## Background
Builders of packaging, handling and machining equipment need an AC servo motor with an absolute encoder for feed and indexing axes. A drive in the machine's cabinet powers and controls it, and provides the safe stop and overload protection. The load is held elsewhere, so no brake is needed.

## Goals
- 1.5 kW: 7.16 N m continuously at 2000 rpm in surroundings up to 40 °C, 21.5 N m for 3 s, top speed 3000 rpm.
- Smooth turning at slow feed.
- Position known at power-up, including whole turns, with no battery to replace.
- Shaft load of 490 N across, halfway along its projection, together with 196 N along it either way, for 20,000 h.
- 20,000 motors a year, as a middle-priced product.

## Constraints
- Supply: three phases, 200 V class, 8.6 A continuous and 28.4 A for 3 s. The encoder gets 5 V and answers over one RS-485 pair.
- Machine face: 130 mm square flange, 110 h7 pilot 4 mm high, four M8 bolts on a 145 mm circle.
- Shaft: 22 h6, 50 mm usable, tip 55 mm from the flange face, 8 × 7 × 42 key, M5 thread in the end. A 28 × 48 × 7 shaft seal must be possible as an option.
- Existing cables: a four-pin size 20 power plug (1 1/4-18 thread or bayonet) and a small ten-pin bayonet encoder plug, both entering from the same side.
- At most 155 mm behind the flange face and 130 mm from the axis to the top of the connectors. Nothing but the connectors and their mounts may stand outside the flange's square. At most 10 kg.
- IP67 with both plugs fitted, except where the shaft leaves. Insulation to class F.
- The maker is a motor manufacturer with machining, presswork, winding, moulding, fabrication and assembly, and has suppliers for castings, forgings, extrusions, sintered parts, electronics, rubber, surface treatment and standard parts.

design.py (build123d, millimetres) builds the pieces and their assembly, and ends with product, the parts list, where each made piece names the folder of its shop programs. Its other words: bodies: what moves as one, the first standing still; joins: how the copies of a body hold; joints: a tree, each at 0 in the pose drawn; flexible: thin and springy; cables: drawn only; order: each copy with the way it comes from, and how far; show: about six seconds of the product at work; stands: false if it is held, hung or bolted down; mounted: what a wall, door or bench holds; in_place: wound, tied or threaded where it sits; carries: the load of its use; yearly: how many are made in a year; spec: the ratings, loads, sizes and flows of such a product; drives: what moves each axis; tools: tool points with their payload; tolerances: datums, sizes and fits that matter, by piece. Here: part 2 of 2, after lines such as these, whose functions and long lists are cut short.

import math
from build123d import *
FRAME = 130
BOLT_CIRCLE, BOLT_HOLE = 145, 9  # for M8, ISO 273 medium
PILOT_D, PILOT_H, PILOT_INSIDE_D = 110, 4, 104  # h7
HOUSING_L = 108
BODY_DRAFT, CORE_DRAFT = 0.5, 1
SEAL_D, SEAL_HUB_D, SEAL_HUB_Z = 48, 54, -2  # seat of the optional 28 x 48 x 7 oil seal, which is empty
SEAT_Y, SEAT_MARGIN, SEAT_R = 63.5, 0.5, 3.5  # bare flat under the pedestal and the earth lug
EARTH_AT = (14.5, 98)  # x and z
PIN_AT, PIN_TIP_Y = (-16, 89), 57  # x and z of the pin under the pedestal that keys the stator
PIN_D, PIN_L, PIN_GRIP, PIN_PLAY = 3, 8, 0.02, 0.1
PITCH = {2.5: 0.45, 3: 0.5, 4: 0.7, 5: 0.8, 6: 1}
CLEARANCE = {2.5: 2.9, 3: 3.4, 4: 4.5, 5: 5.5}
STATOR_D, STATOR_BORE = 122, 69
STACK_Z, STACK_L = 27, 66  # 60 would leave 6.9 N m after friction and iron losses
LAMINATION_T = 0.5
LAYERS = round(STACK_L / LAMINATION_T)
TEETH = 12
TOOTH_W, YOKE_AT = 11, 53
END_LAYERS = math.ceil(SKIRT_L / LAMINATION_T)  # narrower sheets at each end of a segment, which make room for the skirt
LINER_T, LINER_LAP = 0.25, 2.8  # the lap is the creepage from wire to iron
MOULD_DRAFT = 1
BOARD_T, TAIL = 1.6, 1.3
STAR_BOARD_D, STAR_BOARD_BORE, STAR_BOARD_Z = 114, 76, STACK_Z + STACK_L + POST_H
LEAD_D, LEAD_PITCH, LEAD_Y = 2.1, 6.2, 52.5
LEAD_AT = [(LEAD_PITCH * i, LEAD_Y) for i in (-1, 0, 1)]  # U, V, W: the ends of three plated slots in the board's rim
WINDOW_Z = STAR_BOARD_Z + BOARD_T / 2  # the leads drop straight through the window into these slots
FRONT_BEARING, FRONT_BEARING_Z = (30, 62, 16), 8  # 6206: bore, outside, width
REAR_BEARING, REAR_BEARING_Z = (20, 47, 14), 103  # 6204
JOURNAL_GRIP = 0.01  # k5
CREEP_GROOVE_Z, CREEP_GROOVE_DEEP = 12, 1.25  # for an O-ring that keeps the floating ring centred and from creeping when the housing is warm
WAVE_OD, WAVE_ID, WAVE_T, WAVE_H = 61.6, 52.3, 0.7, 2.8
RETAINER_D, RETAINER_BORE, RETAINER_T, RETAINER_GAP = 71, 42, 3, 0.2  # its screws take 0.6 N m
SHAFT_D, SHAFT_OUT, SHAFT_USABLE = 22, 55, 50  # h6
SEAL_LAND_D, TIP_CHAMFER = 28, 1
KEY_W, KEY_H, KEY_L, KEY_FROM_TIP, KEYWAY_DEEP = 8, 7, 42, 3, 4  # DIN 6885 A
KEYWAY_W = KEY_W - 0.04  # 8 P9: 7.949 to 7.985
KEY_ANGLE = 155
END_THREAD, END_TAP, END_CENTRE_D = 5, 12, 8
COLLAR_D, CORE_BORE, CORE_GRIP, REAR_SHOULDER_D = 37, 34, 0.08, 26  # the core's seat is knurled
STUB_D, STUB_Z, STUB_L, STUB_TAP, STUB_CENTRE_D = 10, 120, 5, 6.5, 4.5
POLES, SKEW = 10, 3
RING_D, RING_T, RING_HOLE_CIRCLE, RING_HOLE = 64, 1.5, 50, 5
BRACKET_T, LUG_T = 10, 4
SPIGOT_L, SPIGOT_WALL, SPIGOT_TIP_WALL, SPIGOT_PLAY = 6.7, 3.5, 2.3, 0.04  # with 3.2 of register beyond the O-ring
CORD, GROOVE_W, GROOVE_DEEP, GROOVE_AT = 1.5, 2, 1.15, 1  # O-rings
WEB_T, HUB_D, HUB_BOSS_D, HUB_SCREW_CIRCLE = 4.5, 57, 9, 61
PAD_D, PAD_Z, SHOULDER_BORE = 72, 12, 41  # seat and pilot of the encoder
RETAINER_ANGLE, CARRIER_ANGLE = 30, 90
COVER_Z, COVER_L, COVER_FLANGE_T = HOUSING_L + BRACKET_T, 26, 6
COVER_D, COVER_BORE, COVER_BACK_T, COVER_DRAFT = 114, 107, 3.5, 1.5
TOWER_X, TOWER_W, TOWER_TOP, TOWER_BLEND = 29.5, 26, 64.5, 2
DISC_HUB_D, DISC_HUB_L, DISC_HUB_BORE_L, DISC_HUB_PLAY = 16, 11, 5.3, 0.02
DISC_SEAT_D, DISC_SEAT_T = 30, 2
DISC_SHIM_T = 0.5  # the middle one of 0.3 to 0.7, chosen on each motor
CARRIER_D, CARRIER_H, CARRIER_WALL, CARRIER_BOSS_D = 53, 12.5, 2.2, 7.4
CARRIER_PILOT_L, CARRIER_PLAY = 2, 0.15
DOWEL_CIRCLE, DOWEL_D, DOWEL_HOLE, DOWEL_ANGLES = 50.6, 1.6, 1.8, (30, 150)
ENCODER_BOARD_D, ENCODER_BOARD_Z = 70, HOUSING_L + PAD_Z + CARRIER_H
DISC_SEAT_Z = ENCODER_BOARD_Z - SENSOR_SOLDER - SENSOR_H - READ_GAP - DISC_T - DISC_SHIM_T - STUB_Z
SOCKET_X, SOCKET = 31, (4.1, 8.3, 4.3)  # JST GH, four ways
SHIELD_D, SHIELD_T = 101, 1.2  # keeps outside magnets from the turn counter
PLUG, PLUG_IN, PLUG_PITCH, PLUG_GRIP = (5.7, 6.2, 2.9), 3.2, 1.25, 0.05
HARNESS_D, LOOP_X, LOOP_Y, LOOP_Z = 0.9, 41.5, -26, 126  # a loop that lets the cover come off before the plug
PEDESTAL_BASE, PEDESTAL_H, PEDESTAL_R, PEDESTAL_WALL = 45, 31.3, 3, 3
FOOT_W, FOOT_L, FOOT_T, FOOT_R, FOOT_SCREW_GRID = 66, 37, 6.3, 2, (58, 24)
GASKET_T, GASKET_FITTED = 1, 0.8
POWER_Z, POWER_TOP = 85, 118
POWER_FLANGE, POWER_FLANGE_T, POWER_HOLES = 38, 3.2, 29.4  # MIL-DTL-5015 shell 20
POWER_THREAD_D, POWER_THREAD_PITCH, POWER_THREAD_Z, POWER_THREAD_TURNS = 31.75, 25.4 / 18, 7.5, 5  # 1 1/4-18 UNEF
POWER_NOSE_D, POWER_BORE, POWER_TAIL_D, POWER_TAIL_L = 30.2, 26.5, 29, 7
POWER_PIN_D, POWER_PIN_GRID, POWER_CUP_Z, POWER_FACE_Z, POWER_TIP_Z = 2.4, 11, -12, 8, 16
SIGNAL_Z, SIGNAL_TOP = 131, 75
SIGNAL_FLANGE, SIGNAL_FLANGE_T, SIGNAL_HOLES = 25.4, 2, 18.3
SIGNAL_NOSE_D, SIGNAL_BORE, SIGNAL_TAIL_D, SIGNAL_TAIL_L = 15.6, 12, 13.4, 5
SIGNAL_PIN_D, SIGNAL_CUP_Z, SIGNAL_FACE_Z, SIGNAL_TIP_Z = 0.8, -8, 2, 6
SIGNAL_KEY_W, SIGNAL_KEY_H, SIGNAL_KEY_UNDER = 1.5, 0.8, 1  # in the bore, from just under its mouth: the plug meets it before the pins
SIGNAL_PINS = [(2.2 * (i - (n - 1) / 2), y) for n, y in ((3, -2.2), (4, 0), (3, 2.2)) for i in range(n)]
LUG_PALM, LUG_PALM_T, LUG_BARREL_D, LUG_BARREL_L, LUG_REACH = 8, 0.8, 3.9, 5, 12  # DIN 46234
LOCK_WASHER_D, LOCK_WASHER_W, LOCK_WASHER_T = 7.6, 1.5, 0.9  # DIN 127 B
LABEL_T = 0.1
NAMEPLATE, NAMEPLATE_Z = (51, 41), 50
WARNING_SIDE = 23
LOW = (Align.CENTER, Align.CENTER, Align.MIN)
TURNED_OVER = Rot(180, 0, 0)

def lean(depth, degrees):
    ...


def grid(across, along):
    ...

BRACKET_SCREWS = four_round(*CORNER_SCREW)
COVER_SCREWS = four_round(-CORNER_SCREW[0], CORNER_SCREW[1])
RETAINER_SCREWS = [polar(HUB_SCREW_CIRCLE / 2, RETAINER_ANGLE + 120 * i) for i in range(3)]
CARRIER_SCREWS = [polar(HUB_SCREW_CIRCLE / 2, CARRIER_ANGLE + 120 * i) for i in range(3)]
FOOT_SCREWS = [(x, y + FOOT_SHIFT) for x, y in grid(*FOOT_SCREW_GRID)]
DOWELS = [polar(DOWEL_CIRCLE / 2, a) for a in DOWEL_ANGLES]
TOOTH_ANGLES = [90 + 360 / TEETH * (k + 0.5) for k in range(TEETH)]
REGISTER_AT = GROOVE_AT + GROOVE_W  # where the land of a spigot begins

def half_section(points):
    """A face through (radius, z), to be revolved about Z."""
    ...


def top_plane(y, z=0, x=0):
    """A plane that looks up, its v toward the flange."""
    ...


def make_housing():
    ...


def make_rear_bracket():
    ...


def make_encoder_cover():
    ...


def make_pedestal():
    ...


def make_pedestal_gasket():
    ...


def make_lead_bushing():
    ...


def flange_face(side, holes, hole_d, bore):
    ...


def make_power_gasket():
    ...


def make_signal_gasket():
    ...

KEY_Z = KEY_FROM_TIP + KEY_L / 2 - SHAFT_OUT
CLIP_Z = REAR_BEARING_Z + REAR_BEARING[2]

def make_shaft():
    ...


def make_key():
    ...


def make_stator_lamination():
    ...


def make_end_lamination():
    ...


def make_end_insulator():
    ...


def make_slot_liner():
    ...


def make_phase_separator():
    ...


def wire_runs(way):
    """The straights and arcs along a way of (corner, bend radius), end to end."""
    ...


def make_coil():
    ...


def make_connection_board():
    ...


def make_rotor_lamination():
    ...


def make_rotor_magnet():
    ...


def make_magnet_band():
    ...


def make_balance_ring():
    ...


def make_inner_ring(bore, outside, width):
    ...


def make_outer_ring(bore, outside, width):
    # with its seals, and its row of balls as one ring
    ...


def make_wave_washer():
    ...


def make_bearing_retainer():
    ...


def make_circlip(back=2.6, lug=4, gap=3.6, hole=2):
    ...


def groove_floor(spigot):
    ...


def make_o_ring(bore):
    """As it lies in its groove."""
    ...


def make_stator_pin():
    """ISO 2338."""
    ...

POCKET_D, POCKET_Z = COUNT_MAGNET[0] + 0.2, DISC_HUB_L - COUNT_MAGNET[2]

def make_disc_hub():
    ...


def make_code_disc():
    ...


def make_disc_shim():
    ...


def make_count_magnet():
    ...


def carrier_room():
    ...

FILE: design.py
def make_encoder_carrier():
    pilot = (SHOULDER_BORE - CARRIER_PLAY) / 2
    with BuildPart() as carrier:
        revolve(half_section([(0, 0), (pilot, 0), (pilot - 0.02, 0.4 - CARRIER_PILOT_L), (pilot - 0.4, -CARRIER_PILOT_L), (0, -CARRIER_PILOT_L)]), Axis.Z)
        with BuildSketch():
            Circle(CARRIER_D / 2)
        extrude(amount=CARRIER_H, taper=MOULD_DRAFT)
        with BuildSketch():
            with Locations(*CARRIER_SCREWS):
                Circle(CARRIER_BOSS_D / 2)
        extrude(amount=CARRIER_H, taper=MOULD_DRAFT)
        with BuildSketch():
            with PolarLocations(CARRIER_D / 2, 3, CARRIER_ANGLE):
                Rectangle(3, 3.5)
        extrude(amount=CARRIER_H, taper=MOULD_DRAFT)
        revolve(carrier_room(), Axis.Z, mode=Mode.SUBTRACT)
        with Locations(*CARRIER_SCREWS):
            Cone(CLEARANCE[3] / 2, CLEARANCE[3] / 2 + 0.15, CARRIER_H, align=LOW, mode=Mode.SUBTRACT)
        with Locations(*[(x, y, CARRIER_H) for x, y in DOWELS]):
            Cone(DOWEL_D / 2, DOWEL_D / 2 - 0.1, BOARD_T, align=LOW)
    return carrier.part


def make_encoder_board():
    with BuildPart() as board:
        with BuildSketch():
            Circle(ENCODER_BOARD_D / 2)
            with Locations(*CARRIER_SCREWS):
                Circle(CLEARANCE[3] / 2, mode=Mode.SUBTRACT)
            with Locations(*DOWELS):
                Circle(DOWEL_HOLE / 2, mode=Mode.SUBTRACT)
        extrude(amount=BOARD_T)
    return board.part


def make_magnetic_shield():
    with BuildPart() as shield:
        with BuildSketch():
            Circle(SHIELD_D / 2)
        extrude(amount=SHIELD_T)
    return shield.part


def make_board_socket():
    with BuildPart() as socket:
        Box(*SOCKET, align=LOW)
        with Locations((SOCKET[0] / 2, 0, SOCKET[2] / 2)):
            Box(2 * PLUG_IN, PLUG[1] - PLUG_GRIP, PLUG[2], mode=Mode.SUBTRACT)
            with Locations((0, 0, PLUG[2] / 2)):
                Box(2 * PLUG_IN, 2.2, 0.8, mode=Mode.SUBTRACT)  # keyway
    return socket.part


def make_harness_plug():
    with BuildPart() as plug:
        Box(*PLUG, align=(Align.MIN, Align.CENTER, Align.CENTER))
        with Locations((0, 0, PLUG[2] / 2)):
            Box(PLUG[0], 2, 0.7, align=(Align.MIN, Align.CENTER, Align.CENTER))  # key
    return plug.part


POWER_BASE = SEAT_Y + PEDESTAL_H + GASKET_FITTED
SIGNAL_BASE = TOWER_TOP + GASKET_FITTED


def bayonet_groove(diameter, top, width, drop, arc):
    with BuildPart() as groove:
        with BuildLine():
            ramp = Helix(drop * 360 / arc, drop, diameter / 2, (0, 0, top - drop))
        with BuildSketch(Plane(ramp @ 0, x_dir=(1, 0, 0), z_dir=(0, -1, 0))):
            Rectangle(1.8, width)
        sweep(is_frenet=True)
    return groove.part


def insert_rib(bore, tail):
    """Holds an insert in the groove of its shell."""
    return half_section([(0, 1.5 - tail), (bore / 2 + 0.3, 1.5 - tail), (bore / 2 + 0.3, 3 - tail), (0, 3 - tail)])


def make_power_shell():
    top, r, p = POWER_TOP - POWER_BASE, POWER_THREAD_D / 2, POWER_THREAD_PITCH
    crests = [point for i in range(POWER_THREAD_TURNS) for z in [POWER_THREAD_Z + i * p] for point in ((r, z), (r - 0.7, z + 0.4 * p), (r, z + 0.8 * p))]
    land = POWER_THREAD_Z + POWER_THREAD_TURNS * p
    with BuildPart() as shell:
        revolve(half_section([
            (POWER_BORE / 2, -POWER_TAIL_L), (POWER_TAIL_D / 2, -POWER_TAIL_L), (POWER_TAIL_D / 2, 1), (r, 1), *crests, (r, land), (POWER_NOSE_D / 2, land + 0.5),
            (POWER_NOSE_D / 2, top, 0.5), (POWER_BORE / 2, top, 0.5)]), Axis.Z)
        with PolarLocations(0, 3, 75):
            add(bayonet_groove(POWER_NOSE_D, top + 2, 3, 7.5, 130), mode=Mode.SUBTRACT)
        extrude(flange_face(POWER_FLANGE, POWER_HOLES, CLEARANCE[3], POWER_BORE), amount=POWER_FLANGE_T)
        revolve(insert_rib(POWER_BORE, POWER_TAIL_L), Axis.Z, mode=Mode.SUBTRACT)
        with Locations((0, POWER_BORE / 2, POWER_FACE_Z)):
            Box(2.4, 2, top - POWER_FACE_Z - 2, align=LOW)  # polarising key
    return shell.part


def make_signal_shell():
    top = SIGNAL_TOP - SIGNAL_BASE
    with BuildPart() as shell:
        revolve(half_section([
            (SIGNAL_BORE / 2, -SIGNAL_TAIL_L), (SIGNAL_TAIL_D / 2, -SIGNAL_TAIL_L), (SIGNAL_TAIL_D / 2, 1), (SIGNAL_NOSE_D / 2, 1),
            (SIGNAL_NOSE_D / 2, top, 0.4), (SIGNAL_BORE / 2, top, 0.4)]), Axis.Z)
        with PolarLocations(0, 3, 105):
            add(bayonet_groove(SIGNAL_NOSE_D, top + 1.5, 2.2, 7, 80), mode=Mode.SUBTRACT)
        extrude(flange_face(SIGNAL_FLANGE, SIGNAL_HOLES, CLEARANCE[2.5], SIGNAL_BORE), amount=SIGNAL_FLANGE_T)
        revolve(insert_rib(SIGNAL_BORE, SIGNAL_TAIL_L), Axis.Z, mode=Mode.SUBTRACT)
        with Locations((0, -SIGNAL_BORE / 2, SIGNAL_FACE_Z)):
            Box(SIGNAL_KEY_W, 2 * SIGNAL_KEY_H, top - SIGNAL_FACE_Z - SIGNAL_KEY_UNDER, align=LOW)  # polarising key
    return shell.part


def make_insert(bore, tail, face, pins, pin_d):
    with BuildPart() as insert:
        with BuildSketch(Plane.XY.offset(-tail)):
            Circle(bore / 2)
        extrude(amount=tail + face)
        revolve(insert_rib(bore, tail), Axis.Z)
        with Locations(*pins):
            Cylinder(pin_d / 2, 2 * (tail + face), mode=Mode.SUBTRACT)
    return insert.part


def make_contact(pin_d, cup_z, tail, face, tip):
    r = pin_d / 2
    with BuildPart() as contact:
        revolve(half_section([
            (0, cup_z), (1.5 * r, cup_z), (1.5 * r, -tail), (r, -tail), (r, face), (1.5 * r, face), (r, face + r), (r, tip, 0.8 * r), (0, tip)]), Axis.Z)
    return contact.part


def make_earth_lug():
    with BuildPart() as lug:
        with BuildSketch():
            Circle(LUG_PALM / 2)
            with Locations((LUG_PALM / 2, 0)):
                Rectangle(LUG_PALM, LUG_BARREL_D - 1)
            Circle(2.15, mode=Mode.SUBTRACT)
        extrude(amount=LUG_PALM_T)
        with BuildSketch(Plane((LUG_REACH, 0, LUG_BARREL_D / 2 + 0.1), z_dir=(-1, 0, 0))):
            Circle(LUG_BARREL_D / 2)
        extrude(amount=LUG_BARREL_L)
    return lug.part


def make_lock_washer():
    with BuildPart() as washer:
        with BuildSketch():
            Circle(LOCK_WASHER_D / 2)
            Circle(LOCK_WASHER_D / 2 - LOCK_WASHER_W, mode=Mode.SUBTRACT)
        extrude(amount=LOCK_WASHER_T)
        with Locations(Pos(LOCK_WASHER_D / 2, 0, LOCK_WASHER_T / 2) * Rot(30, 0, 0)):
            Box(LOCK_WASHER_D / 2, 0.3, 4 * LOCK_WASHER_T, mode=Mode.SUBTRACT)
    return washer.part


def shank(thread, length):
    tip = 0.6 * PITCH[thread]
    return [(0, -length), (thread / 2 - tip, -length), (thread / 2, tip - length), (thread / 2, 0)]


def make_cap_screw(thread, length):
    """ISO 4762."""
    head, key = {3: (5.5, 2.5), 4: (7, 3), 5: (8.5, 4)}[thread]
    with BuildPart() as screw:
        revolve(half_section([*shank(thread, length), (head / 2, 0), (head / 2, thread, 0.1 * thread), (0, thread)]), Axis.Z)
        with BuildSketch(Plane.XY.offset(thread)):
            RegularPolygon(key / 2, 6, major_radius=False)
        extrude(amount=-0.55 * thread, mode=Mode.SUBTRACT)
    return screw.part


def make_pan_screw(thread, length):
    """ISO 7045."""
    head, high = {2.5: (5, 2.1), 3: (5.6, 2.4)}[thread]
    with BuildPart() as screw:
        revolve(half_section([*shank(thread, length), (head / 2, 0), (head / 2, high, 0.55 * high), (0, high)]), Axis.Z)
        with BuildSketch(Plane.XY.offset(high)):
            for turn in (0, 90):
                Rectangle(thread, 0.25 * thread, rotation=turn)
        extrude(amount=-0.6 * high, mode=Mode.SUBTRACT)
    return screw.part


def make_nameplate():
    with BuildPart() as plate:
        with BuildSketch():
            RectangleRounded(*NAMEPLATE, 1)
        extrude(amount=LABEL_T)
    return plate.part


def make_warning_label():
    with BuildPart() as label:
        with BuildSketch() as flat:
            RegularPolygon(WARNING_SIDE / math.sqrt(3), 3, rotation=90)
            fillet(flat.vertices(), 1)
        extrude(amount=LABEL_T)
    return label.part


# Places
MOTOR = Plane((0, 0, FRAME / 2), x_dir=(-1, 0, 0), z_dir=(0, 1, 0)).location
ROTOR = MOTOR * Rot(0, 0, KEY_ANGLE)
TOOTH = [MOTOR * Rot(0, 0, angle) * Pos(0, 0, STACK_Z) for angle in TOOTH_ANGLES]
SLOT_FLOOR = YOKE_AT / math.cos(math.pi / TEETH) - lean(LINER_T / 2, 180 / TEETH)
MIDDLE_SHEETS = range(END_LAYERS, LAYERS - END_LAYERS)
END_SHEETS = [i for i in range(LAYERS) if i not in MIDDLE_SHEETS]
PACK = [ROTOR * Pos(0, 0, STACK_Z), ROTOR * Pos(0, 0, STACK_Z + STACK_L) * TURNED_OVER]
POLE = [pack * Rot(0, 0, 360 / POLES * i - SKEW / 2) * Pos(0, 0, STACK_L / 4) for pack in PACK for i in range(POLES)]
SQUEEZE = (GASKET_T - GASKET_FITTED) / 2
SEAT = MOTOR * top_plane(SEAT_Y, POWER_Z).location
POWER = MOTOR * top_plane(POWER_BASE, POWER_Z).location
SIGNAL = MOTOR * top_plane(SIGNAL_BASE, SIGNAL_Z, TOWER_X).location
EARTH = MOTOR * top_plane(SEAT_Y, EARTH_AT[1], EARTH_AT[0]).location * Rot(0, 0, 90)
SOCKET_AT = MOTOR * Pos(SOCKET_X, 0, ENCODER_BOARD_Z + BOARD_T)
PLUG_AT = SOCKET_AT * Pos(SOCKET[0] / 2 - PLUG_IN, 0, SOCKET[2] / 2)
POWER_PINS = grid(POWER_PIN_GRID, POWER_PIN_GRID)

if __name__ == "__main__":
    stator_lamination, end_lamination = make_stator_lamination(), make_end_lamination()
    rotor_lamination, magnet = make_rotor_lamination(), make_rotor_magnet()
    insulator, liner, separator = make_end_insulator(), make_slot_liner(), make_phase_separator()
    coil, balance_ring = make_coil(), make_balance_ring()
    power_contact = make_contact(POWER_PIN_D, POWER_CUP_Z, POWER_TAIL_L, POWER_FACE_Z, POWER_TIP_Z)
    signal_contact = make_contact(SIGNAL_PIN_D, SIGNAL_CUP_Z, SIGNAL_TAIL_L, SIGNAL_FACE_Z, SIGNAL_TIP_Z)
    m5x12, m4x12, m3x20, m3x10 = make_cap_screw(5, 12), make_cap_screw(4, 12), make_cap_screw(3, 20), make_cap_screw(3, 10)
    m3x8, m25x6 = make_pan_screw(3, 8), make_pan_screw(2.5, 6)
    assembly = Compound(children=[
        MOTOR * make_housing(),  # Housing-1
        MOTOR * Pos(0, 0, HOUSING_L) * make_rear_bracket(),  # Rear bracket-1
        MOTOR * Pos(0, 0, COVER_Z) * make_encoder_cover(),  # Encoder cover-1
        SEAT * make_pedestal(),  # Pedestal-1
        *[tooth * Pos(0, 0, i * LAMINATION_T) * stator_lamination for tooth in TOOTH for i in MIDDLE_SHEETS],  # Stator lamination
        *[tooth * Pos(0, 0, i * LAMINATION_T) * end_lamination for tooth in TOOTH for i in END_SHEETS],  # End lamination
        *[tooth * end * insulator for tooth in TOOTH for end in (TURNED_OVER, Pos(0, 0, STACK_L))],  # End insulator
        *[tooth * Pos(YOKE_AT, 0, STACK_L / 2) * Rot(turn, 0, 0) * Pos(0, TOOTH_W / 2) * liner for tooth in TOOTH for turn in (0, 180)],  # Slot liner
        *[tooth * coil for tooth in TOOTH],  # Coil
        *[tooth * Rot(0, 0, 180 / TEETH) * Pos(SLOT_FLOOR, LINER_T / 2, STACK_L / 2) * Rot(90, 0, 0) * separator for tooth in TOOTH],  # Phase separator
        MOTOR * Pos(0, 0, STAR_BOARD_Z) * make_connection_board(),  # Connection board-1
        MOTOR * top_plane(PIN_TIP_Y, PIN_AT[1], PIN_AT[0]).location * make_stator_pin(),  # Stator pin-1
        MOTOR * top_plane(SEAT_Y, WINDOW_Z).location * make_lead_bushing(),  # Lead bushing-1
        ROTOR * make_shaft(),  # Shaft-1
        ROTOR * Pos(SHAFT_D / 2 - KEYWAY_DEEP, 0, KEY_Z) * Rot(0, 90, 0) * make_key(),  # Key-1
        *[pack * Pos(0, 0, i * LAMINATION_T) * rotor_lamination for pack in PACK for i in range(LAYERS // 2)],  # Rotor lamination
        *[pole * magnet for pole in POLE],  # Rotor magnet
        ROTOR * Pos(0, 0, STACK_Z) * make_magnet_band(),  # Magnet band-1
        *[ROTOR * Pos(0, 0, z) * balance_ring for z in (STACK_Z - RING_T, STACK_Z + STACK_L)],  # Balance ring
        ROTOR * Pos(0, 0, FRONT_BEARING_Z) * make_inner_ring(*FRONT_BEARING),  # Front bearing inner ring-1
        MOTOR * Pos(0, 0, FRONT_BEARING_Z) * make_outer_ring(*FRONT_BEARING),  # Front bearing outer ring-1
        ROTOR * Pos(0, 0, REAR_BEARING_Z) * make_inner_ring(*REAR_BEARING),  # Rear bearing inner ring-1
        MOTOR * Pos(0, 0, REAR_BEARING_Z) * make_outer_ring(*REAR_BEARING),  # Rear bearing outer ring-1
        MOTOR * Pos(0, 0, FRONT_BEARING_Z - WAVE_H) * make_wave_washer(),  # Wave washer-1
        MOTOR * Pos(0, 0, REAR_BEARING_Z - RETAINER_T) * make_bearing_retainer(),  # Bearing retainer-1
        ROTOR * Pos(0, 0, CLIP_Z) * make_circlip(),  # Circlip-1
        MOTOR * Pos(0, 0, HOUSING_L - GROOVE_AT - GROOVE_W / 2) * make_o_ring(groove_floor(STATOR_D) - 0.1),  # Bracket O-ring-1
        MOTOR * Pos(0, 0, COVER_Z + GROOVE_AT + GROOVE_W / 2) * make_o_ring(groove_floor(COVER_BORE) - 0.1),  # Cover O-ring-1
        MOTOR * Pos(0, 0, CREEP_GROOVE_Z + GROOVE_W / 2) * make_o_ring(FRONT_BEARING[1] + 2 * (CREEP_GROOVE_DEEP - CORD) + 0.1),  # Bearing O-ring-1
        ROTOR * Pos(0, 0, STUB_Z) * make_disc_hub(),  # Disc hub-1
        ROTOR * Pos(0, 0, STUB_Z + DISC_SEAT_Z) * make_disc_shim(),  # Disc shim-1
        ROTOR * Pos(0, 0, STUB_Z + DISC_SEAT_Z + DISC_SHIM_T) * make_code_disc(),  # Code disc-1
        ROTOR * Pos(0, 0, STUB_Z + POCKET_Z) * make_count_magnet(),  # Turn count magnet-1
        ROTOR * Pos(0, 0, STUB_Z + POCKET_Z) * make_cap_screw(3, 8),  # Hub screw, thread lock-1
        MOTOR * Pos(0, 0, HOUSING_L + PAD_Z) * make_encoder_carrier(),  # Encoder carrier-1
        MOTOR * Pos(0, 0, ENCODER_BOARD_Z) * make_encoder_board(),  # Encoder board-1
        MOTOR * Pos(0, 0, COVER_Z + COVER_L - COVER_BACK_T - SHIELD_T) * make_magnetic_shield(),  # Magnetic shield-1
        SOCKET_AT * make_board_socket(),  # Board socket-1
        PLUG_AT * make_harness_plug(),  # Harness plug-1
        SEAT * Pos(0, 0, GASKET_FITTED - GASKET_T) * make_pedestal_gasket(),  # Pedestal gasket-1
        POWER * Pos(0, 0, SQUEEZE - GASKET_T) * make_power_gasket(),  # Power gasket-1
        SIGNAL * Pos(0, 0, SQUEEZE - GASKET_T) * make_signal_gasket(),  # Signal gasket-1
        POWER * make_power_shell(),  # Power receptacle-1
        POWER * make_insert(POWER_BORE, POWER_TAIL_L, POWER_FACE_Z, POWER_PINS, POWER_PIN_D),  # Power insert-1
        *[POWER * Pos(*pin) * power_contact for pin in POWER_PINS],  # Power contact
        SIGNAL * make_signal_shell(),  # Signal receptacle-1
        SIGNAL * make_insert(SIGNAL_BORE, SIGNAL_TAIL_L, SIGNAL_FACE_Z, SIGNAL_PINS, SIGNAL_PIN_D),  # Signal insert-1
        *[SIGNAL * Pos(*pin) * signal_contact for pin in SIGNAL_PINS],  # Signal contact
        EARTH * make_earth_lug(),  # Earth lug-1
        EARTH * Pos(0, 0, LUG_PALM_T) * make_lock_washer(),  # Earth lock washer-1
        EARTH * Pos(0, 0, LUG_PALM_T + LOCK_WASHER_T) * make_cap_screw(4, 6),  # Earth screw-1
        *[MOTOR * Pos(x, y, HOUSING_L + LUG_T) * m5x12 for x, y in BRACKET_SCREWS],  # Bracket screw, thread lock
        *[MOTOR * Pos(x, y, REAR_BEARING_Z - RETAINER_T) * TURNED_OVER * m3x10 for x, y in RETAINER_SCREWS],  # Retainer screw, thread lock
        *[MOTOR * Pos(x, y, ENCODER_BOARD_Z + BOARD_T) * m3x20 for x, y in CARRIER_SCREWS],  # Encoder screw, thread lock
        *[MOTOR * Pos(x, y, COVER_Z + COVER_FLANGE_T) * m4x12 for x, y in COVER_SCREWS],  # Cover screw, thread lock
        *[SEAT * Pos(x, y, FOOT_T) * m4x12 for x, y in FOOT_SCREWS],  # Pedestal screw, thread lock
        *[POWER * Pos(x, y, POWER_FLANGE_T) * m3x8 for x, y in grid(POWER_HOLES, POWER_HOLES)],  # Power screw, thread lock
        *[SIGNAL * Pos(x, y, SIGNAL_FLANGE_T) * m25x6 for x, y in grid(SIGNAL_HOLES, SIGNAL_HOLES)],  # Signal screw, thread lock
        MOTOR * Pos(FRAME / 2 - lean(NAMEPLATE_Z, BODY_DRAFT), 0, NAMEPLATE_Z) * Rot(0, 90 - BODY_DRAFT, 0) * make_nameplate(),  # Nameplate-1
        MOTOR * Pos(0, 0, COVER_Z + COVER_L) * make_warning_label(),  # Warning label-1
    ])


def place(location, x=0, y=0, z=0):
    return list((location * Pos(x, y, z)).position)


def along(location, x=0, y=0, z=0):
    return list((location * Pos(x, y, z)).position - location.position)


def copies(name, count, first=1):
    return [f"{name}-{i}" for i in range(first, first + count)]


def put(names, way=None, travel=None):
    names = [names] if isinstance(names, str) else names
    return {"put": names, "from": way, "travel": travel} if way else {"put": names}


def made(folder, material, finish, **more):
    return {"folder": folder, "material": material, "finish": finish, **more}


def fit(diameter, z, size, position=None, ra=1.6):
    return {"at": [diameter / 2, 0, z], "size": size, "ra": ra, **({"position": position} if position else {})}


def level(radius, z, within):
    return {"at": [radius, 0, z], "place": within}


def lead(d, colour, where, *corners):
    """Straight between the corners, which are given in where, with bends of a good three diameters' radius."""
    runs = wire_runs([(Vector(place(where, *corner)), 3.1 * d) for corner in corners])
    stations = [(run, t) for run in runs for t in ((0, 0.25, 0.5, 0.75) if run.geom_type == GeomType.CIRCLE else (0,))] + [(runs[-1], 1)]
    return {"d": d, "finish": f"{colour} plastic", "through": [["frame", list(run @ t), list(run % t)] for run, t in stations]}


BACK, FRONT, UP, DOWN = [0, 1, 0], [0, -1, 0], [0, 0, 1], [0, 0, -1]
ENDS = [copies("End lamination", END_LAYERS, k * END_LAYERS + 1) for k in range(2 * TEETH)]
STACKS = [[*ENDS[2 * k], *copies("Stator lamination", len(MIDDLE_SHEETS), k * len(MIDDLE_SHEETS) + 1), *ENDS[2 * k + 1]] for k in range(TEETH)]
CORE, MAGNETS = copies("Rotor lamination", LAYERS), copies("Rotor magnet", 2 * POLES)
PACKS = [CORE[:LAYERS // 2], CORE[LAYERS // 2:]]
POWER_UNIT = ["Power receptacle-1", "Power insert-1", *copies("Power contact", len(POWER_PINS))]
SIGNAL_UNIT = ["Signal receptacle-1", "Signal insert-1", *copies("Signal contact", len(SIGNAL_PINS))]
POWER_NAME = "flange receptacle, shell 20, 4 pins, 250 V 23 A, IP67"
SIGNAL_NAME = "flange receptacle, 10 pins, polarised, 3 A, IP67"
FRONT_BEARING_NAME = "deep-groove ball bearing 6206-2RS, 30 x 62 x 16"
REAR_BEARING_NAME = "deep-groove ball bearing 6204-2RS, 20 x 47 x 14"
JOURNAL = [0.002 - JOURNAL_GRIP, 0.011 - JOURNAL_GRIP]  # k5
SEAL_LAND = [-0.13, 0]  # h11
KEYWAY = [KEY_W - 0.051 - KEYWAY_W, KEY_W - 0.015 - KEYWAY_W]  # P9
REAR_SEAT, STATOR_SEAT = [-0.013, 0.003], [-0.021, 0.004]  # K6
BLACK, BLACK_STEEL = "#0d0d0e paint", "blackened steel"


def stacked(name, sheets, way):
    """The die stacks the sheets, and their varnish is baked: they reach the line as one pack."""
    return {"group": name, "steps": [put(sheets[0]), *[put(sheet, way, 2) for sheet in sheets[1:]]]}


def bonded(sheets):
    return [[a, b, "glue"] for a, b in zip(sheets, sheets[1:])]


def tooth_steps(k):
    return {"group": f"tooth {k + 1}", "steps": [
        stacked(f"segment {k + 1}", STACKS[k], BACK), put(f"@segment {k + 1}"),
        put(f"End insulator-{2 * k + 1}", FRONT, 5), put(f"End insulator-{2 * k + 2}", BACK, 5),
        put(f"Slot liner-{2 * k + 1}", along(TOOTH[k], y=1), 15), put(f"Slot liner-{2 * k + 2}", along(TOOTH[k], y=-1), 15),
        {"put": [f"Coil-{k + 1}"], "in_place": "wound"}]}  # the winder lays its start in the fork, and sets its finish upright


def tooth_joins(k):
    stack, front, rear = STACKS[k], f"End insulator-{2 * k + 1}", f"End insulator-{2 * k + 2}"
    return [*bonded(stack), [front, stack[0], "glue"], [rear, stack[-1], "glue"],
            *[[liner, stack[LAYERS // 2], "glue"] for liner in copies("Slot liner", 2, 2 * k + 1)],
            *[[f"{name}-{k + 1}", f"Slot liner-{2 * k + 1}", "glue"] for name in ("Coil", "Phase separator")],
            [f"Coil-{k + 1}", "Connection board-1", "solder"], [stack[0], "Housing-1", "glue"], [stack[LAYERS // 2], STACKS[k - 1][LAYERS // 2], "weld"]]


def power_lead(colour, start, pin, under, *slack):
    """From start by the corners of its slack to a corner under its pin. The slack lets the receptacle lift out to be soldered."""
    return lead(LEAD_D, colour, SEAT, *start, *slack, (*POWER_PINS[pin], under), (*POWER_PINS[pin], POWER_BASE + POWER_CUP_Z - SEAT_Y))


def from_board(phase, rise):
    return [(LEAD_AT[phase][0], POWER_Z - WINDOW_Z, height) for height in (LEAD_Y - SEAT_Y, rise)]


def from_lug(run):
    return [(EARTH_AT[0], POWER_Z - EARTH_AT[1] + LUG_REACH + ahead, LUG_BARREL_D / 2 + 0.1) for ahead in (0, run)]


def encoder_wire(i, colour):
    across, x = PLUG_PITCH * (i - 1.5), TOWER_X + SIGNAL_PINS[3 + i][0]
    loop_x, plug_x, plug_z = LOOP_X + across, SOCKET_X + SOCKET[0] / 2 - PLUG_IN + PLUG[0], ENCODER_BOARD_Z + BOARD_T + SOCKET[2] / 2
    return lead(HARNESS_D, colour, MOTOR, (x, SIGNAL_BASE + SIGNAL_CUP_Z, SIGNAL_Z), (x, 36, SIGNAL_Z), (loop_x, 20, LOOP_Z), (loop_x, LOOP_Y, LOOP_Z),
                (loop_x, LOOP_Y, plug_z), (loop_x, across, plug_z), (plug_x, across, plug_z))


product = {
    "name": "AC servo motor 1.5 kW with absolute encoder",
    "yearly": 20000,
    "pieces": {
        # the foundry delivers both A356 castings as T6, for the shrink fit and the bearing seats; that treatment is not among the steps
        # the housing's flange face, pilot and seats are masked, and stay bright
        "Housing": made("housing", "aluminium A356", BLACK),  # gravity die: flange and ridges are too thick for a pressure die
        "Rear bracket": made("rear_bracket", "aluminium A356", BLACK),  # gravity die, for its thick hub
        "Encoder cover": made("encoder_cover", "aluminium A380", BLACK),
        "Pedestal": made("pedestal", "aluminium A380", BLACK),
        "Stator lamination": made("stator_lamination", "electrical steel M400-50A", "steel"),
        "End lamination": made("end_lamination", "electrical steel M400-50A", "steel"),
        "End insulator": made("end_insulator", "PPS-GF40", "#e6dcc0 plastic"),  # for class F
        "Slot liner": made("slot_liner", "PPSU", "#e2c27a plastic"),  # film that keeps its form to 200 C, for class F
        "Phase separator": made("phase_separator", "PPSU", "#e2c27a plastic"),
        "Connection board": made("connection_board", "FR4", "green"),  # of a laminate rated to 155 C, for class F
        "Lead bushing": made("lead_bushing", "silicone", "black rubber"),
        "Shaft": made("shaft", "steel C45", "bright steel"),  # for motors with the seal, its land is induction-hardened to 55 HRC before grinding
        "Rotor lamination": made("rotor_lamination", "electrical steel M400-50A", "steel"),
        "Balance ring": made("balance_ring", "stainless steel 304", "stainless steel"),
        "Bearing retainer": made("bearing_retainer", "structural steel S355", "zinc steel"),
        "Disc hub": made("disc_hub", "aluminium 6061-T6", "aluminium"),
        "Encoder carrier": made("encoder_carrier", "PPS-GF40", "black plastic"),
        "Encoder board": made("encoder_board", "FR4", "green"),
        "Magnetic shield": made("magnetic_shield", "galvanised steel DX51D", "zinc steel"),
        "Pedestal gasket": made("pedestal_gasket", "rubber NBR", "black rubber"),
        "Nameplate": made("nameplate", "PET", "#d5dcc0 plastic"),
        "Warning label": made("warning_label", "PET", "#e3c219 plastic"),
        "Coil": {"bought": "enamelled copper wire 1.4, grade 2, class H, 4.9 m", "material": "copper", "finish": "copper", "grams": 68, "flexible": True},
        "Key": {"bought": "parallel key DIN6885 A 8 x 7 x 42, steel C45", "material": "steel C45", "finish": "bright steel"},
        "Rotor magnet": {"bought": "arc magnet NdFeB N45SH, 18 x 3.7 x 32.8", "material": "neodymium magnet", "finish": "nickel", "grams": 13},
        "Magnet band": {"bought": "glass-fibre banding tape, epoxy prepreg, 0.3 thick", "material": "glass fibre", "finish": "#d9cfa3 plastic", "grams": 7.7},
        "Front bearing inner ring": {"bought": FRONT_BEARING_NAME, "material": "bearing steel", "finish": "bright steel", "grams": 60},
        "Front bearing outer ring": {"bought": FRONT_BEARING_NAME, "material": "bearing steel", "finish": "bright steel", "grams": 140},
        "Rear bearing inner ring": {"bought": REAR_BEARING_NAME, "material": "bearing steel", "finish": "bright steel", "grams": 32},
        "Rear bearing outer ring": {"bought": REAR_BEARING_NAME, "material": "bearing steel", "finish": "bright steel", "grams": 74},
        "Wave washer": {"bought": "wave spring washer for bearing 6206, 61.6 x 52.3 x 0.7, 120 N", "material": "spring steel", "finish": "bright steel", "grams": 4.6},
        "Circlip": {"bought": "shaft circlip DIN 471 20 x 1.2, groove 19 x 1.3", "material": "spring steel", "finish": "blackened spring steel", "grams": 1.3},
        "Bracket O-ring": {"bought": f"ORING {math.floor(groove_floor(STATOR_D))}x{CORD}", "material": "rubber NBR"},
        "Cover O-ring": {"bought": f"ORING {math.floor(groove_floor(COVER_BORE))}x{CORD}", "material": "rubber NBR"},
        "Bearing O-ring": {"bought": f"ORING {FRONT_BEARING[1]}x{CORD}", "material": "rubber NBR"},
        "Stator pin": {"bought": f"ISO2338 {PIN_D}x{PIN_L}"},
        "Disc shim": {"bought": "shim ring 16.4 x 30 x 0.5, from a set of 0.3 to 0.7 in steps of 0.1", "material": "stainless steel 304", "finish": "stainless steel", "grams": 2},
        "Code disc": {"bought": "reflective code disc 44 x 16.4 x 1, chrome on glass, absolute", "material": "glass", "finish": "chrome", "grams": 3.3},
        "Turn count magnet": {"bought": "ring magnet 12 x 8 x 3, magnetised across, neodymium N35SH", "material": "neodymium magnet", "finish": "nickel", "grams": 1.4},
        "Board socket": {"bought": "board socket JST SM04B-GHS-TB, 4 ways, 1 A", "material": "PA9T", "finish": "#e8e2d0 plastic", "grams": 0.2},
        "Harness plug": {"bought": "crimp plug JST GHR-04V-S, 4 ways, 1 A", "material": "PBT", "finish": "white plastic", "grams": 0.1},
        "Power receptacle": {"bought": POWER_NAME, "material": "zinc", "finish": "#17181a paint", "grams": 45},
        "Power insert": {"bought": POWER_NAME, "material": "PBT-GF30 V0", "finish": "black plastic", "grams": 12},
        "Power contact": {"bought": POWER_NAME, "material": "brass", "finish": "silver", "grams": 1.4},
        "Signal receptacle": {"bought": SIGNAL_NAME, "material": "zinc", "finish": "#17181a paint", "grams": 11},
        "Signal insert": {"bought": SIGNAL_NAME, "material": "PBT-GF30 V0", "finish": "black plastic", "grams": 1.2},
        "Signal contact": {"bought": SIGNAL_NAME, "material": "brass", "finish": "gold", "grams": 0.1},

        "Power gasket": {"bought": "flange gasket for receptacles of shell 20, 1 thick", "material": "rubber NBR", "finish": "black rubber"},
        "Signal gasket": {"bought": "flange gasket for receptacles of 25.4 square, 1 thick", "material": "rubber NBR", "finish": "black rubber"},
        "Earth lug": {"bought": "crimp ring terminal DIN 46234 4-2.5, bare, for M4", "material": "copper, tinned", "finish": "tin", "grams": 0.8},
        "Earth lock washer": {"bought": "spring lock washer M4, DIN 127 B, 4.1 x 7.6 x 0.9", "material": "zinc steel", "finish": "zinc steel", "grams": 0.2},
        "Earth screw": {"bought": "ISO4762 M4x6"},
        "Hub screw, thread lock": {"bought": "ISO4762 M3x8", "material": "stainless steel 304", "finish": "stainless steel"},
        "Bracket screw, thread lock": {"bought": "ISO4762 M5x12", "finish": BLACK_STEEL},
        "Retainer screw, thread lock": {"bought": "ISO4762 M3x10", "finish": BLACK_STEEL},
        "Encoder screw, thread lock": {"bought": "ISO4762 M3x20", "finish": BLACK_STEEL},
        "Cover screw, thread lock": {"bought": "ISO4762 M4x12", "finish": BLACK_STEEL},
        "Pedestal screw, thread lock": {"bought": "ISO4762 M4x12", "finish": BLACK_STEEL},
        "Power screw, thread lock": {"bought": "ISO7045 M3x8", "finish": BLACK_STEEL},
        "Signal screw, thread lock": {"bought": "ISO7045 M2.5x6", "finish": BLACK_STEEL},
    },
    "bodies": {
        "frame": ["Housing-1"],
        "rotor": ["Shaft-1", "Key-1", *CORE, *MAGNETS, "Magnet band-1", *copies("Balance ring", 2), "Front bearing inner ring-1", "Rear bearing inner ring-1",
                  "Circlip-1", "Disc hub-1", "Disc shim-1", "Code disc-1", "Turn count magnet-1", "Hub screw, thread lock-1"],
    },
    "joins": [
        *[join for k in range(TEETH) for join in tooth_joins(k)],
        *[join for pack in PACKS for join in bonded(pack)],
        *[[piece, "Shaft-1", "press"] for piece in (*CORE, *copies("Balance ring", 2), "Key-1", "Front bearing inner ring-1", "Rear bearing inner ring-1")],
        *[[name, f"Balance ring-{i // POLES + 1}", "glue"] for i, name in enumerate(MAGNETS)],
        *[["Magnet band-1", name, "glue"] for name in MAGNETS],
        ["Circlip-1", "Shaft-1", "snap"],
        ["Disc shim-1", "Disc hub-1", "glue"], ["Code disc-1", "Disc shim-1", "glue"], ["Turn count magnet-1", "Disc hub-1", "glue"],
        ["Board socket-1", "Encoder board-1", "solder"],
        ["Harness plug-1", "Board socket-1", "press"],  # it also latches
        ["Lead bushing-1", "Housing-1", "press"], ["Stator pin-1", "Housing-1", "press"],
        ["Pedestal gasket-1", "Pedestal-1", "glue"],  # self-adhesive
        ["Magnetic shield-1", "Encoder cover-1", "glue"], ["Nameplate-1", "Housing-1", "glue"], ["Warning label-1", "Encoder cover-1", "glue"],
    ],
    "joints": [{"name": "shaft", "type": "hinge", "on": "frame", "moves": "rotor", "at": place(MOTOR, z=FRONT_BEARING_Z + FRONT_BEARING[2] / 2), "axis": BACK}],
    "drives": [{"joint": "shaft", "by": ["Coil-1", "Rotor magnet-1"], "rated": 7.16, "peak": 21.5, "speed": 18000, "brake": False}],
    "tools": [{"on": "Shaft-1", "at": place(MOTOR, z=-SHAFT_OUT / 2), "payload_kg": 50}],
    # Power: three phases of 200 V from the drive, 8.6 A rated and 28.4 A peak, by pins A, B, C and the red, white and blue leads (PTFE, 1.5 mm2)
    # to the connection board, which joins four coils a phase in star. Pin D is the earth, on a screw of its own in the housing.
    # The pins' 23 A is their lasting current; the drive allows the peak for 3 s, which warms them by under 5 K.
    # Encoder: 5 V at 0.15 A and one RS-485 pair from the drive, by the signal receptacle and four wires to the encoder board.
    # The drive holds the fuses, the stop circuit and the overload protection. This version has no brake.
    "cables": [
        power_lead("red", from_board(0, 8), 2, 13, (-13, -8, 9), (-15, 10, 12)),
        power_lead("white", from_board(1, 9), 1, 10, (-16, -3, 6), (-2, 7, 10)),
        power_lead("blue", from_board(2, 9), 0, 13, (18, -8, 12), (9, 7, 12)),
        power_lead("green", from_lug(11), 3, 16, (-2, 18, 4), (-11, 5, 5)),
        *[encoder_wire(i, colour) for i, colour in enumerate(("red", "black", "blue", "white"))],
    ],
    # What is done between the steps stands beside them
    "order": [
        put("Housing-1"), put("Stator pin-1", UP, 15),
        *[tooth_steps(k) for k in range(TEETH)],
        {"group": "stator", "steps": [put("@tooth 1"), *[put(f"@tooth {k + 1}", BACK, 86) for k in range(1, TEETH)],
                                      put(copies("Phase separator", TEETH), BACK, 81), put("Connection board-1", BACK, 10)]},
        put("@stator", BACK, 96),  # welded and varnished on a mandrel, and lowered along the pin into the heated housing
        put("Lead bushing-1", UP, 10),  # with its three leads, whose ends enter the board's slots and are soldered from the open rear
        put("Bearing O-ring-1", BACK, 106), put("Wave washer-1", BACK, 106),
        {"group": "bracket", "steps": [
            put("Rear bracket-1"), put(["Rear bearing inner ring-1", "Rear bearing outer ring-1"], FRONT, 20),  # into the warmed bracket
            put("Bearing retainer-1", FRONT, 10), put(copies("Retainer screw, thread lock", 3), FRONT, 15), put("Bracket O-ring-1", FRONT, 20)]},
        stacked("pack 1", PACKS[0], BACK), stacked("pack 2", PACKS[1], FRONT),
        {"group": "rotor", "steps": [
            put("Shaft-1"), *[put(piece, BACK, 106) for piece in ("Balance ring-1", "@pack 1", "@pack 2")],
            *[put(name, along(pole, x=1), 10) for name, pole in zip(MAGNETS, POLE)],
            put("Balance ring-2", BACK, 40), {"put": ["Magnet band-1"], "in_place": "wound"},  # then magnetised and balanced
            put(["Front bearing inner ring-1", "Front bearing outer ring-1"], FRONT, 85),
            put("@bracket", BACK, 30), put("Circlip-1", BACK, 15)]},  # the press bears on the inner ring, through the encoder's pilot bore
        put("@rotor", BACK, 166),
        put(copies("Bracket screw, thread lock", 4), BACK, 20),
        put("Earth lug-1", UP, 10), put("Earth lock washer-1", UP, 10), put("Earth screw-1", UP, 15),
        {"group": "pedestal", "steps": [put("Pedestal-1"), put("Pedestal gasket-1", DOWN, 5)]},
        put("@pedestal", UP, 15), put(copies("Pedestal screw, thread lock", 4), UP, 40),
        put("Power gasket-1", UP, 10), put(POWER_UNIT, UP, 20), put(copies("Power screw, thread lock", 4), UP, 30),  # soldered before it is screwed down
        put("Encoder carrier-1", BACK, 20), put("Disc hub-1", BACK, 15), put("Hub screw, thread lock-1", BACK, 15), put("Turn count magnet-1", BACK, 10),
        put("Disc shim-1", BACK, 10),  # chosen by the depth from the carrier's rim to the hub's seat, less 3.0
        put("Code disc-1", BACK, 10),  # centred to 0.003 under a camera while the shaft turns in its own bearings, then its glue is cured
        {"group": "board", "steps": [put("Encoder board-1"), put("Board socket-1", BACK, 10)]},
        put("@board", BACK, 10), put(copies("Encoder screw, thread lock", 3), BACK, 25),  # then run against a reference encoder; zero and error table are stored
        {"group": "cover", "steps": [
            put("Encoder cover-1"), put("Magnetic shield-1", FRONT, 25), put("Signal gasket-1", UP, 10), put(SIGNAL_UNIT, UP, 15), put(copies("Signal screw, thread lock", 4), UP, 20)]},
        put("Cover O-ring-1", BACK, 25), put("Harness plug-1", along(MOTOR, x=1), 10),
        put("@cover", BACK, 30), put(copies("Cover screw, thread lock", 4), BACK, 35),
        put("Key-1", along(ROTOR, x=1), 10), put("Nameplate-1", along(MOTOR, x=1), 10), put("Warning label-1", BACK, 10),
    ],
    # the levels hold the retainer's nip on the bearing to 0.03 to 0.25, and the gap between code disc and sensor to 0.25 either way, which the disc's shim takes up
    "tolerances": {
        "Housing": {"general": "ISO 2768-mK", "datums": [[FRAME / 2 - 5, 0, 0], [PILOT_D / 2, 0, -PILOT_H / 2]], "features": [
            fit(PILOT_D, -PILOT_H / 2, "h7"), fit(SEAL_D, SEAL_HUB_Z + 3.5, "H8", 0.1), fit(STATOR_D, STACK_Z + STACK_L / 2, STATOR_SEAT, 0.03),
            *[fit(FRONT_BEARING[1], z, "H6", 0.03, 0.8) for z in (CREEP_GROOVE_Z - 2, CREEP_GROOVE_Z + GROOVE_W + 2)],
            fit(FRONT_BEARING[1] + 2 * CREEP_GROOVE_DEEP, CREEP_GROOVE_Z + GROOVE_W / 2, "H9")]},
        "Rear bracket": {"general": "ISO 2768-mK", "datums": [[STATOR_D / 2 + 1.5, 0, 0], [(STATOR_D - SPIGOT_PLAY) / 2, 0, -REGISTER_AT - 1.5]], "features": [
            fit(STATOR_D - SPIGOT_PLAY, -REGISTER_AT - 1.5, "js6"), fit(groove_floor(STATOR_D), -GROOVE_AT - GROOVE_W / 2, "js9"),
            fit(COVER_BORE - SPIGOT_PLAY, BRACKET_T + REGISTER_AT + 0.3, "js7"), fit(groove_floor(COVER_BORE), BRACKET_T + GROOVE_AT + GROOVE_W / 2, "js9"),
            fit(REAR_BEARING[1], 2, REAR_SEAT, 0.025, 0.8), fit(SHOULDER_BORE, PAD_Z - 1.5, "H7", 0.025),
            level(HUB_D / 2 - 2, REAR_BEARING_Z + RETAINER_GAP - HOUSING_L, 0.025), level(SHOULDER_BORE / 2 + 1, CLIP_Z - HOUSING_L, 0.025), level(CARRIER_D / 2, PAD_Z, 0.05)]},
        "Encoder cover": {"general": "ISO 2768-mK", "datums": [[COVER_D / 2, 0, 0]], "features": [fit(COVER_BORE, REGISTER_AT, "H8")]},
        "Shaft": {"general": "ISO 2768-mK", "datums": [[REAR_SHOULDER_D / 2 - 1.5, 0, REAR_BEARING_Z], [(FRONT_BEARING[0] + JOURNAL_GRIP) / 2, 0, FRONT_BEARING_Z + 5]], "features": [
            fit(SEAL_LAND_D, SEAL_HUB_Z + 3.5, SEAL_LAND, 0.05, 0.4),  # ground without twist, for the seal's lip
            fit(SHAFT_D, KEY_FROM_TIP / 2 - SHAFT_OUT, "h6", 0.02, 0.8), fit(STUB_D - DISC_HUB_PLAY, STUB_Z + STUB_L / 2, "js6", 0.015, 0.8),
            *[fit(bore + JOURNAL_GRIP, z + width / 2, JOURNAL, 0.015, 0.4) for (bore, _, width), z in ((FRONT_BEARING, FRONT_BEARING_Z), (REAR_BEARING, REAR_BEARING_Z))],
            {"at": [-(CORE_BORE + CORE_GRIP) / 2, 0, STACK_Z + STACK_L / 2], "size": "js7", "position": 0.03},
            {"at": [SHAFT_D / 2 - KEYWAY_DEEP / 2, 0, KEY_Z + (KEY_L - KEYWAY_W) / 2], "d": KEYWAY_W, "size": KEYWAY},
            *[{"at": [SHAFT_D / 2 - KEYWAY_DEEP / 2, way * KEYWAY_W / 2, KEY_Z], "place": 0.02} for way in (-1, 1)],
            level(DISC_HUB_D / 2 - 1, STUB_Z, 0.05)]},
        "Disc hub": {"general": "ISO 2768-fH", "datums": [[DISC_HUB_D / 2 - 1, 0, 0]], "features": [
            fit(STUB_D, DISC_HUB_BORE_L / 2, "H7"), level(DISC_SEAT_D / 2 - 2, DISC_SEAT_Z, 0.025)]},
        "Encoder carrier": {"general": "ISO 2768-mK", "datums": [[CARRIER_D / 2 - 2, 0, 0]], "features": [level(CARRIER_D / 2 - 1, CARRIER_H, 0.08)]},
    },
    "show": [{"move": {"shaft": 90}, "seconds": 0.7}, {"move": {"shaft": 180}, "seconds": 0.7}, {"move": {"shaft": -180}, "seconds": 1.4},
             {"move": {"shaft": 1080}, "seconds": 3.2, "steady": True}],
    "carries": [{"on": ["Shaft-1"], "newtons": 490}],
    "stands": False,
    "mounted": ["Housing-1"],
    "spec": {
        "size": [FRAME, SHAFT_OUT + COVER_Z + COVER_L, FRAME / 2 + POWER_TOP], "grams": 8500, "volts": 200, "watts": 1500, "rpm": 3000,
        "ip": 67,  # with both plugs on, and not at the shaft, where only the bearing's seals close
        "mates": [["Housing-1", f"PCD {BOLT_CIRCLE}"], ["Shaft-1", f"M{END_THREAD}"]],
        "loads": [{"joint": "shaft", "newton_metres": 21.5}, {"on": "Shaft-1", "newtons": 196, "way": BACK, "at": place(MOTOR, z=-SHAFT_OUT)}],
    },
}
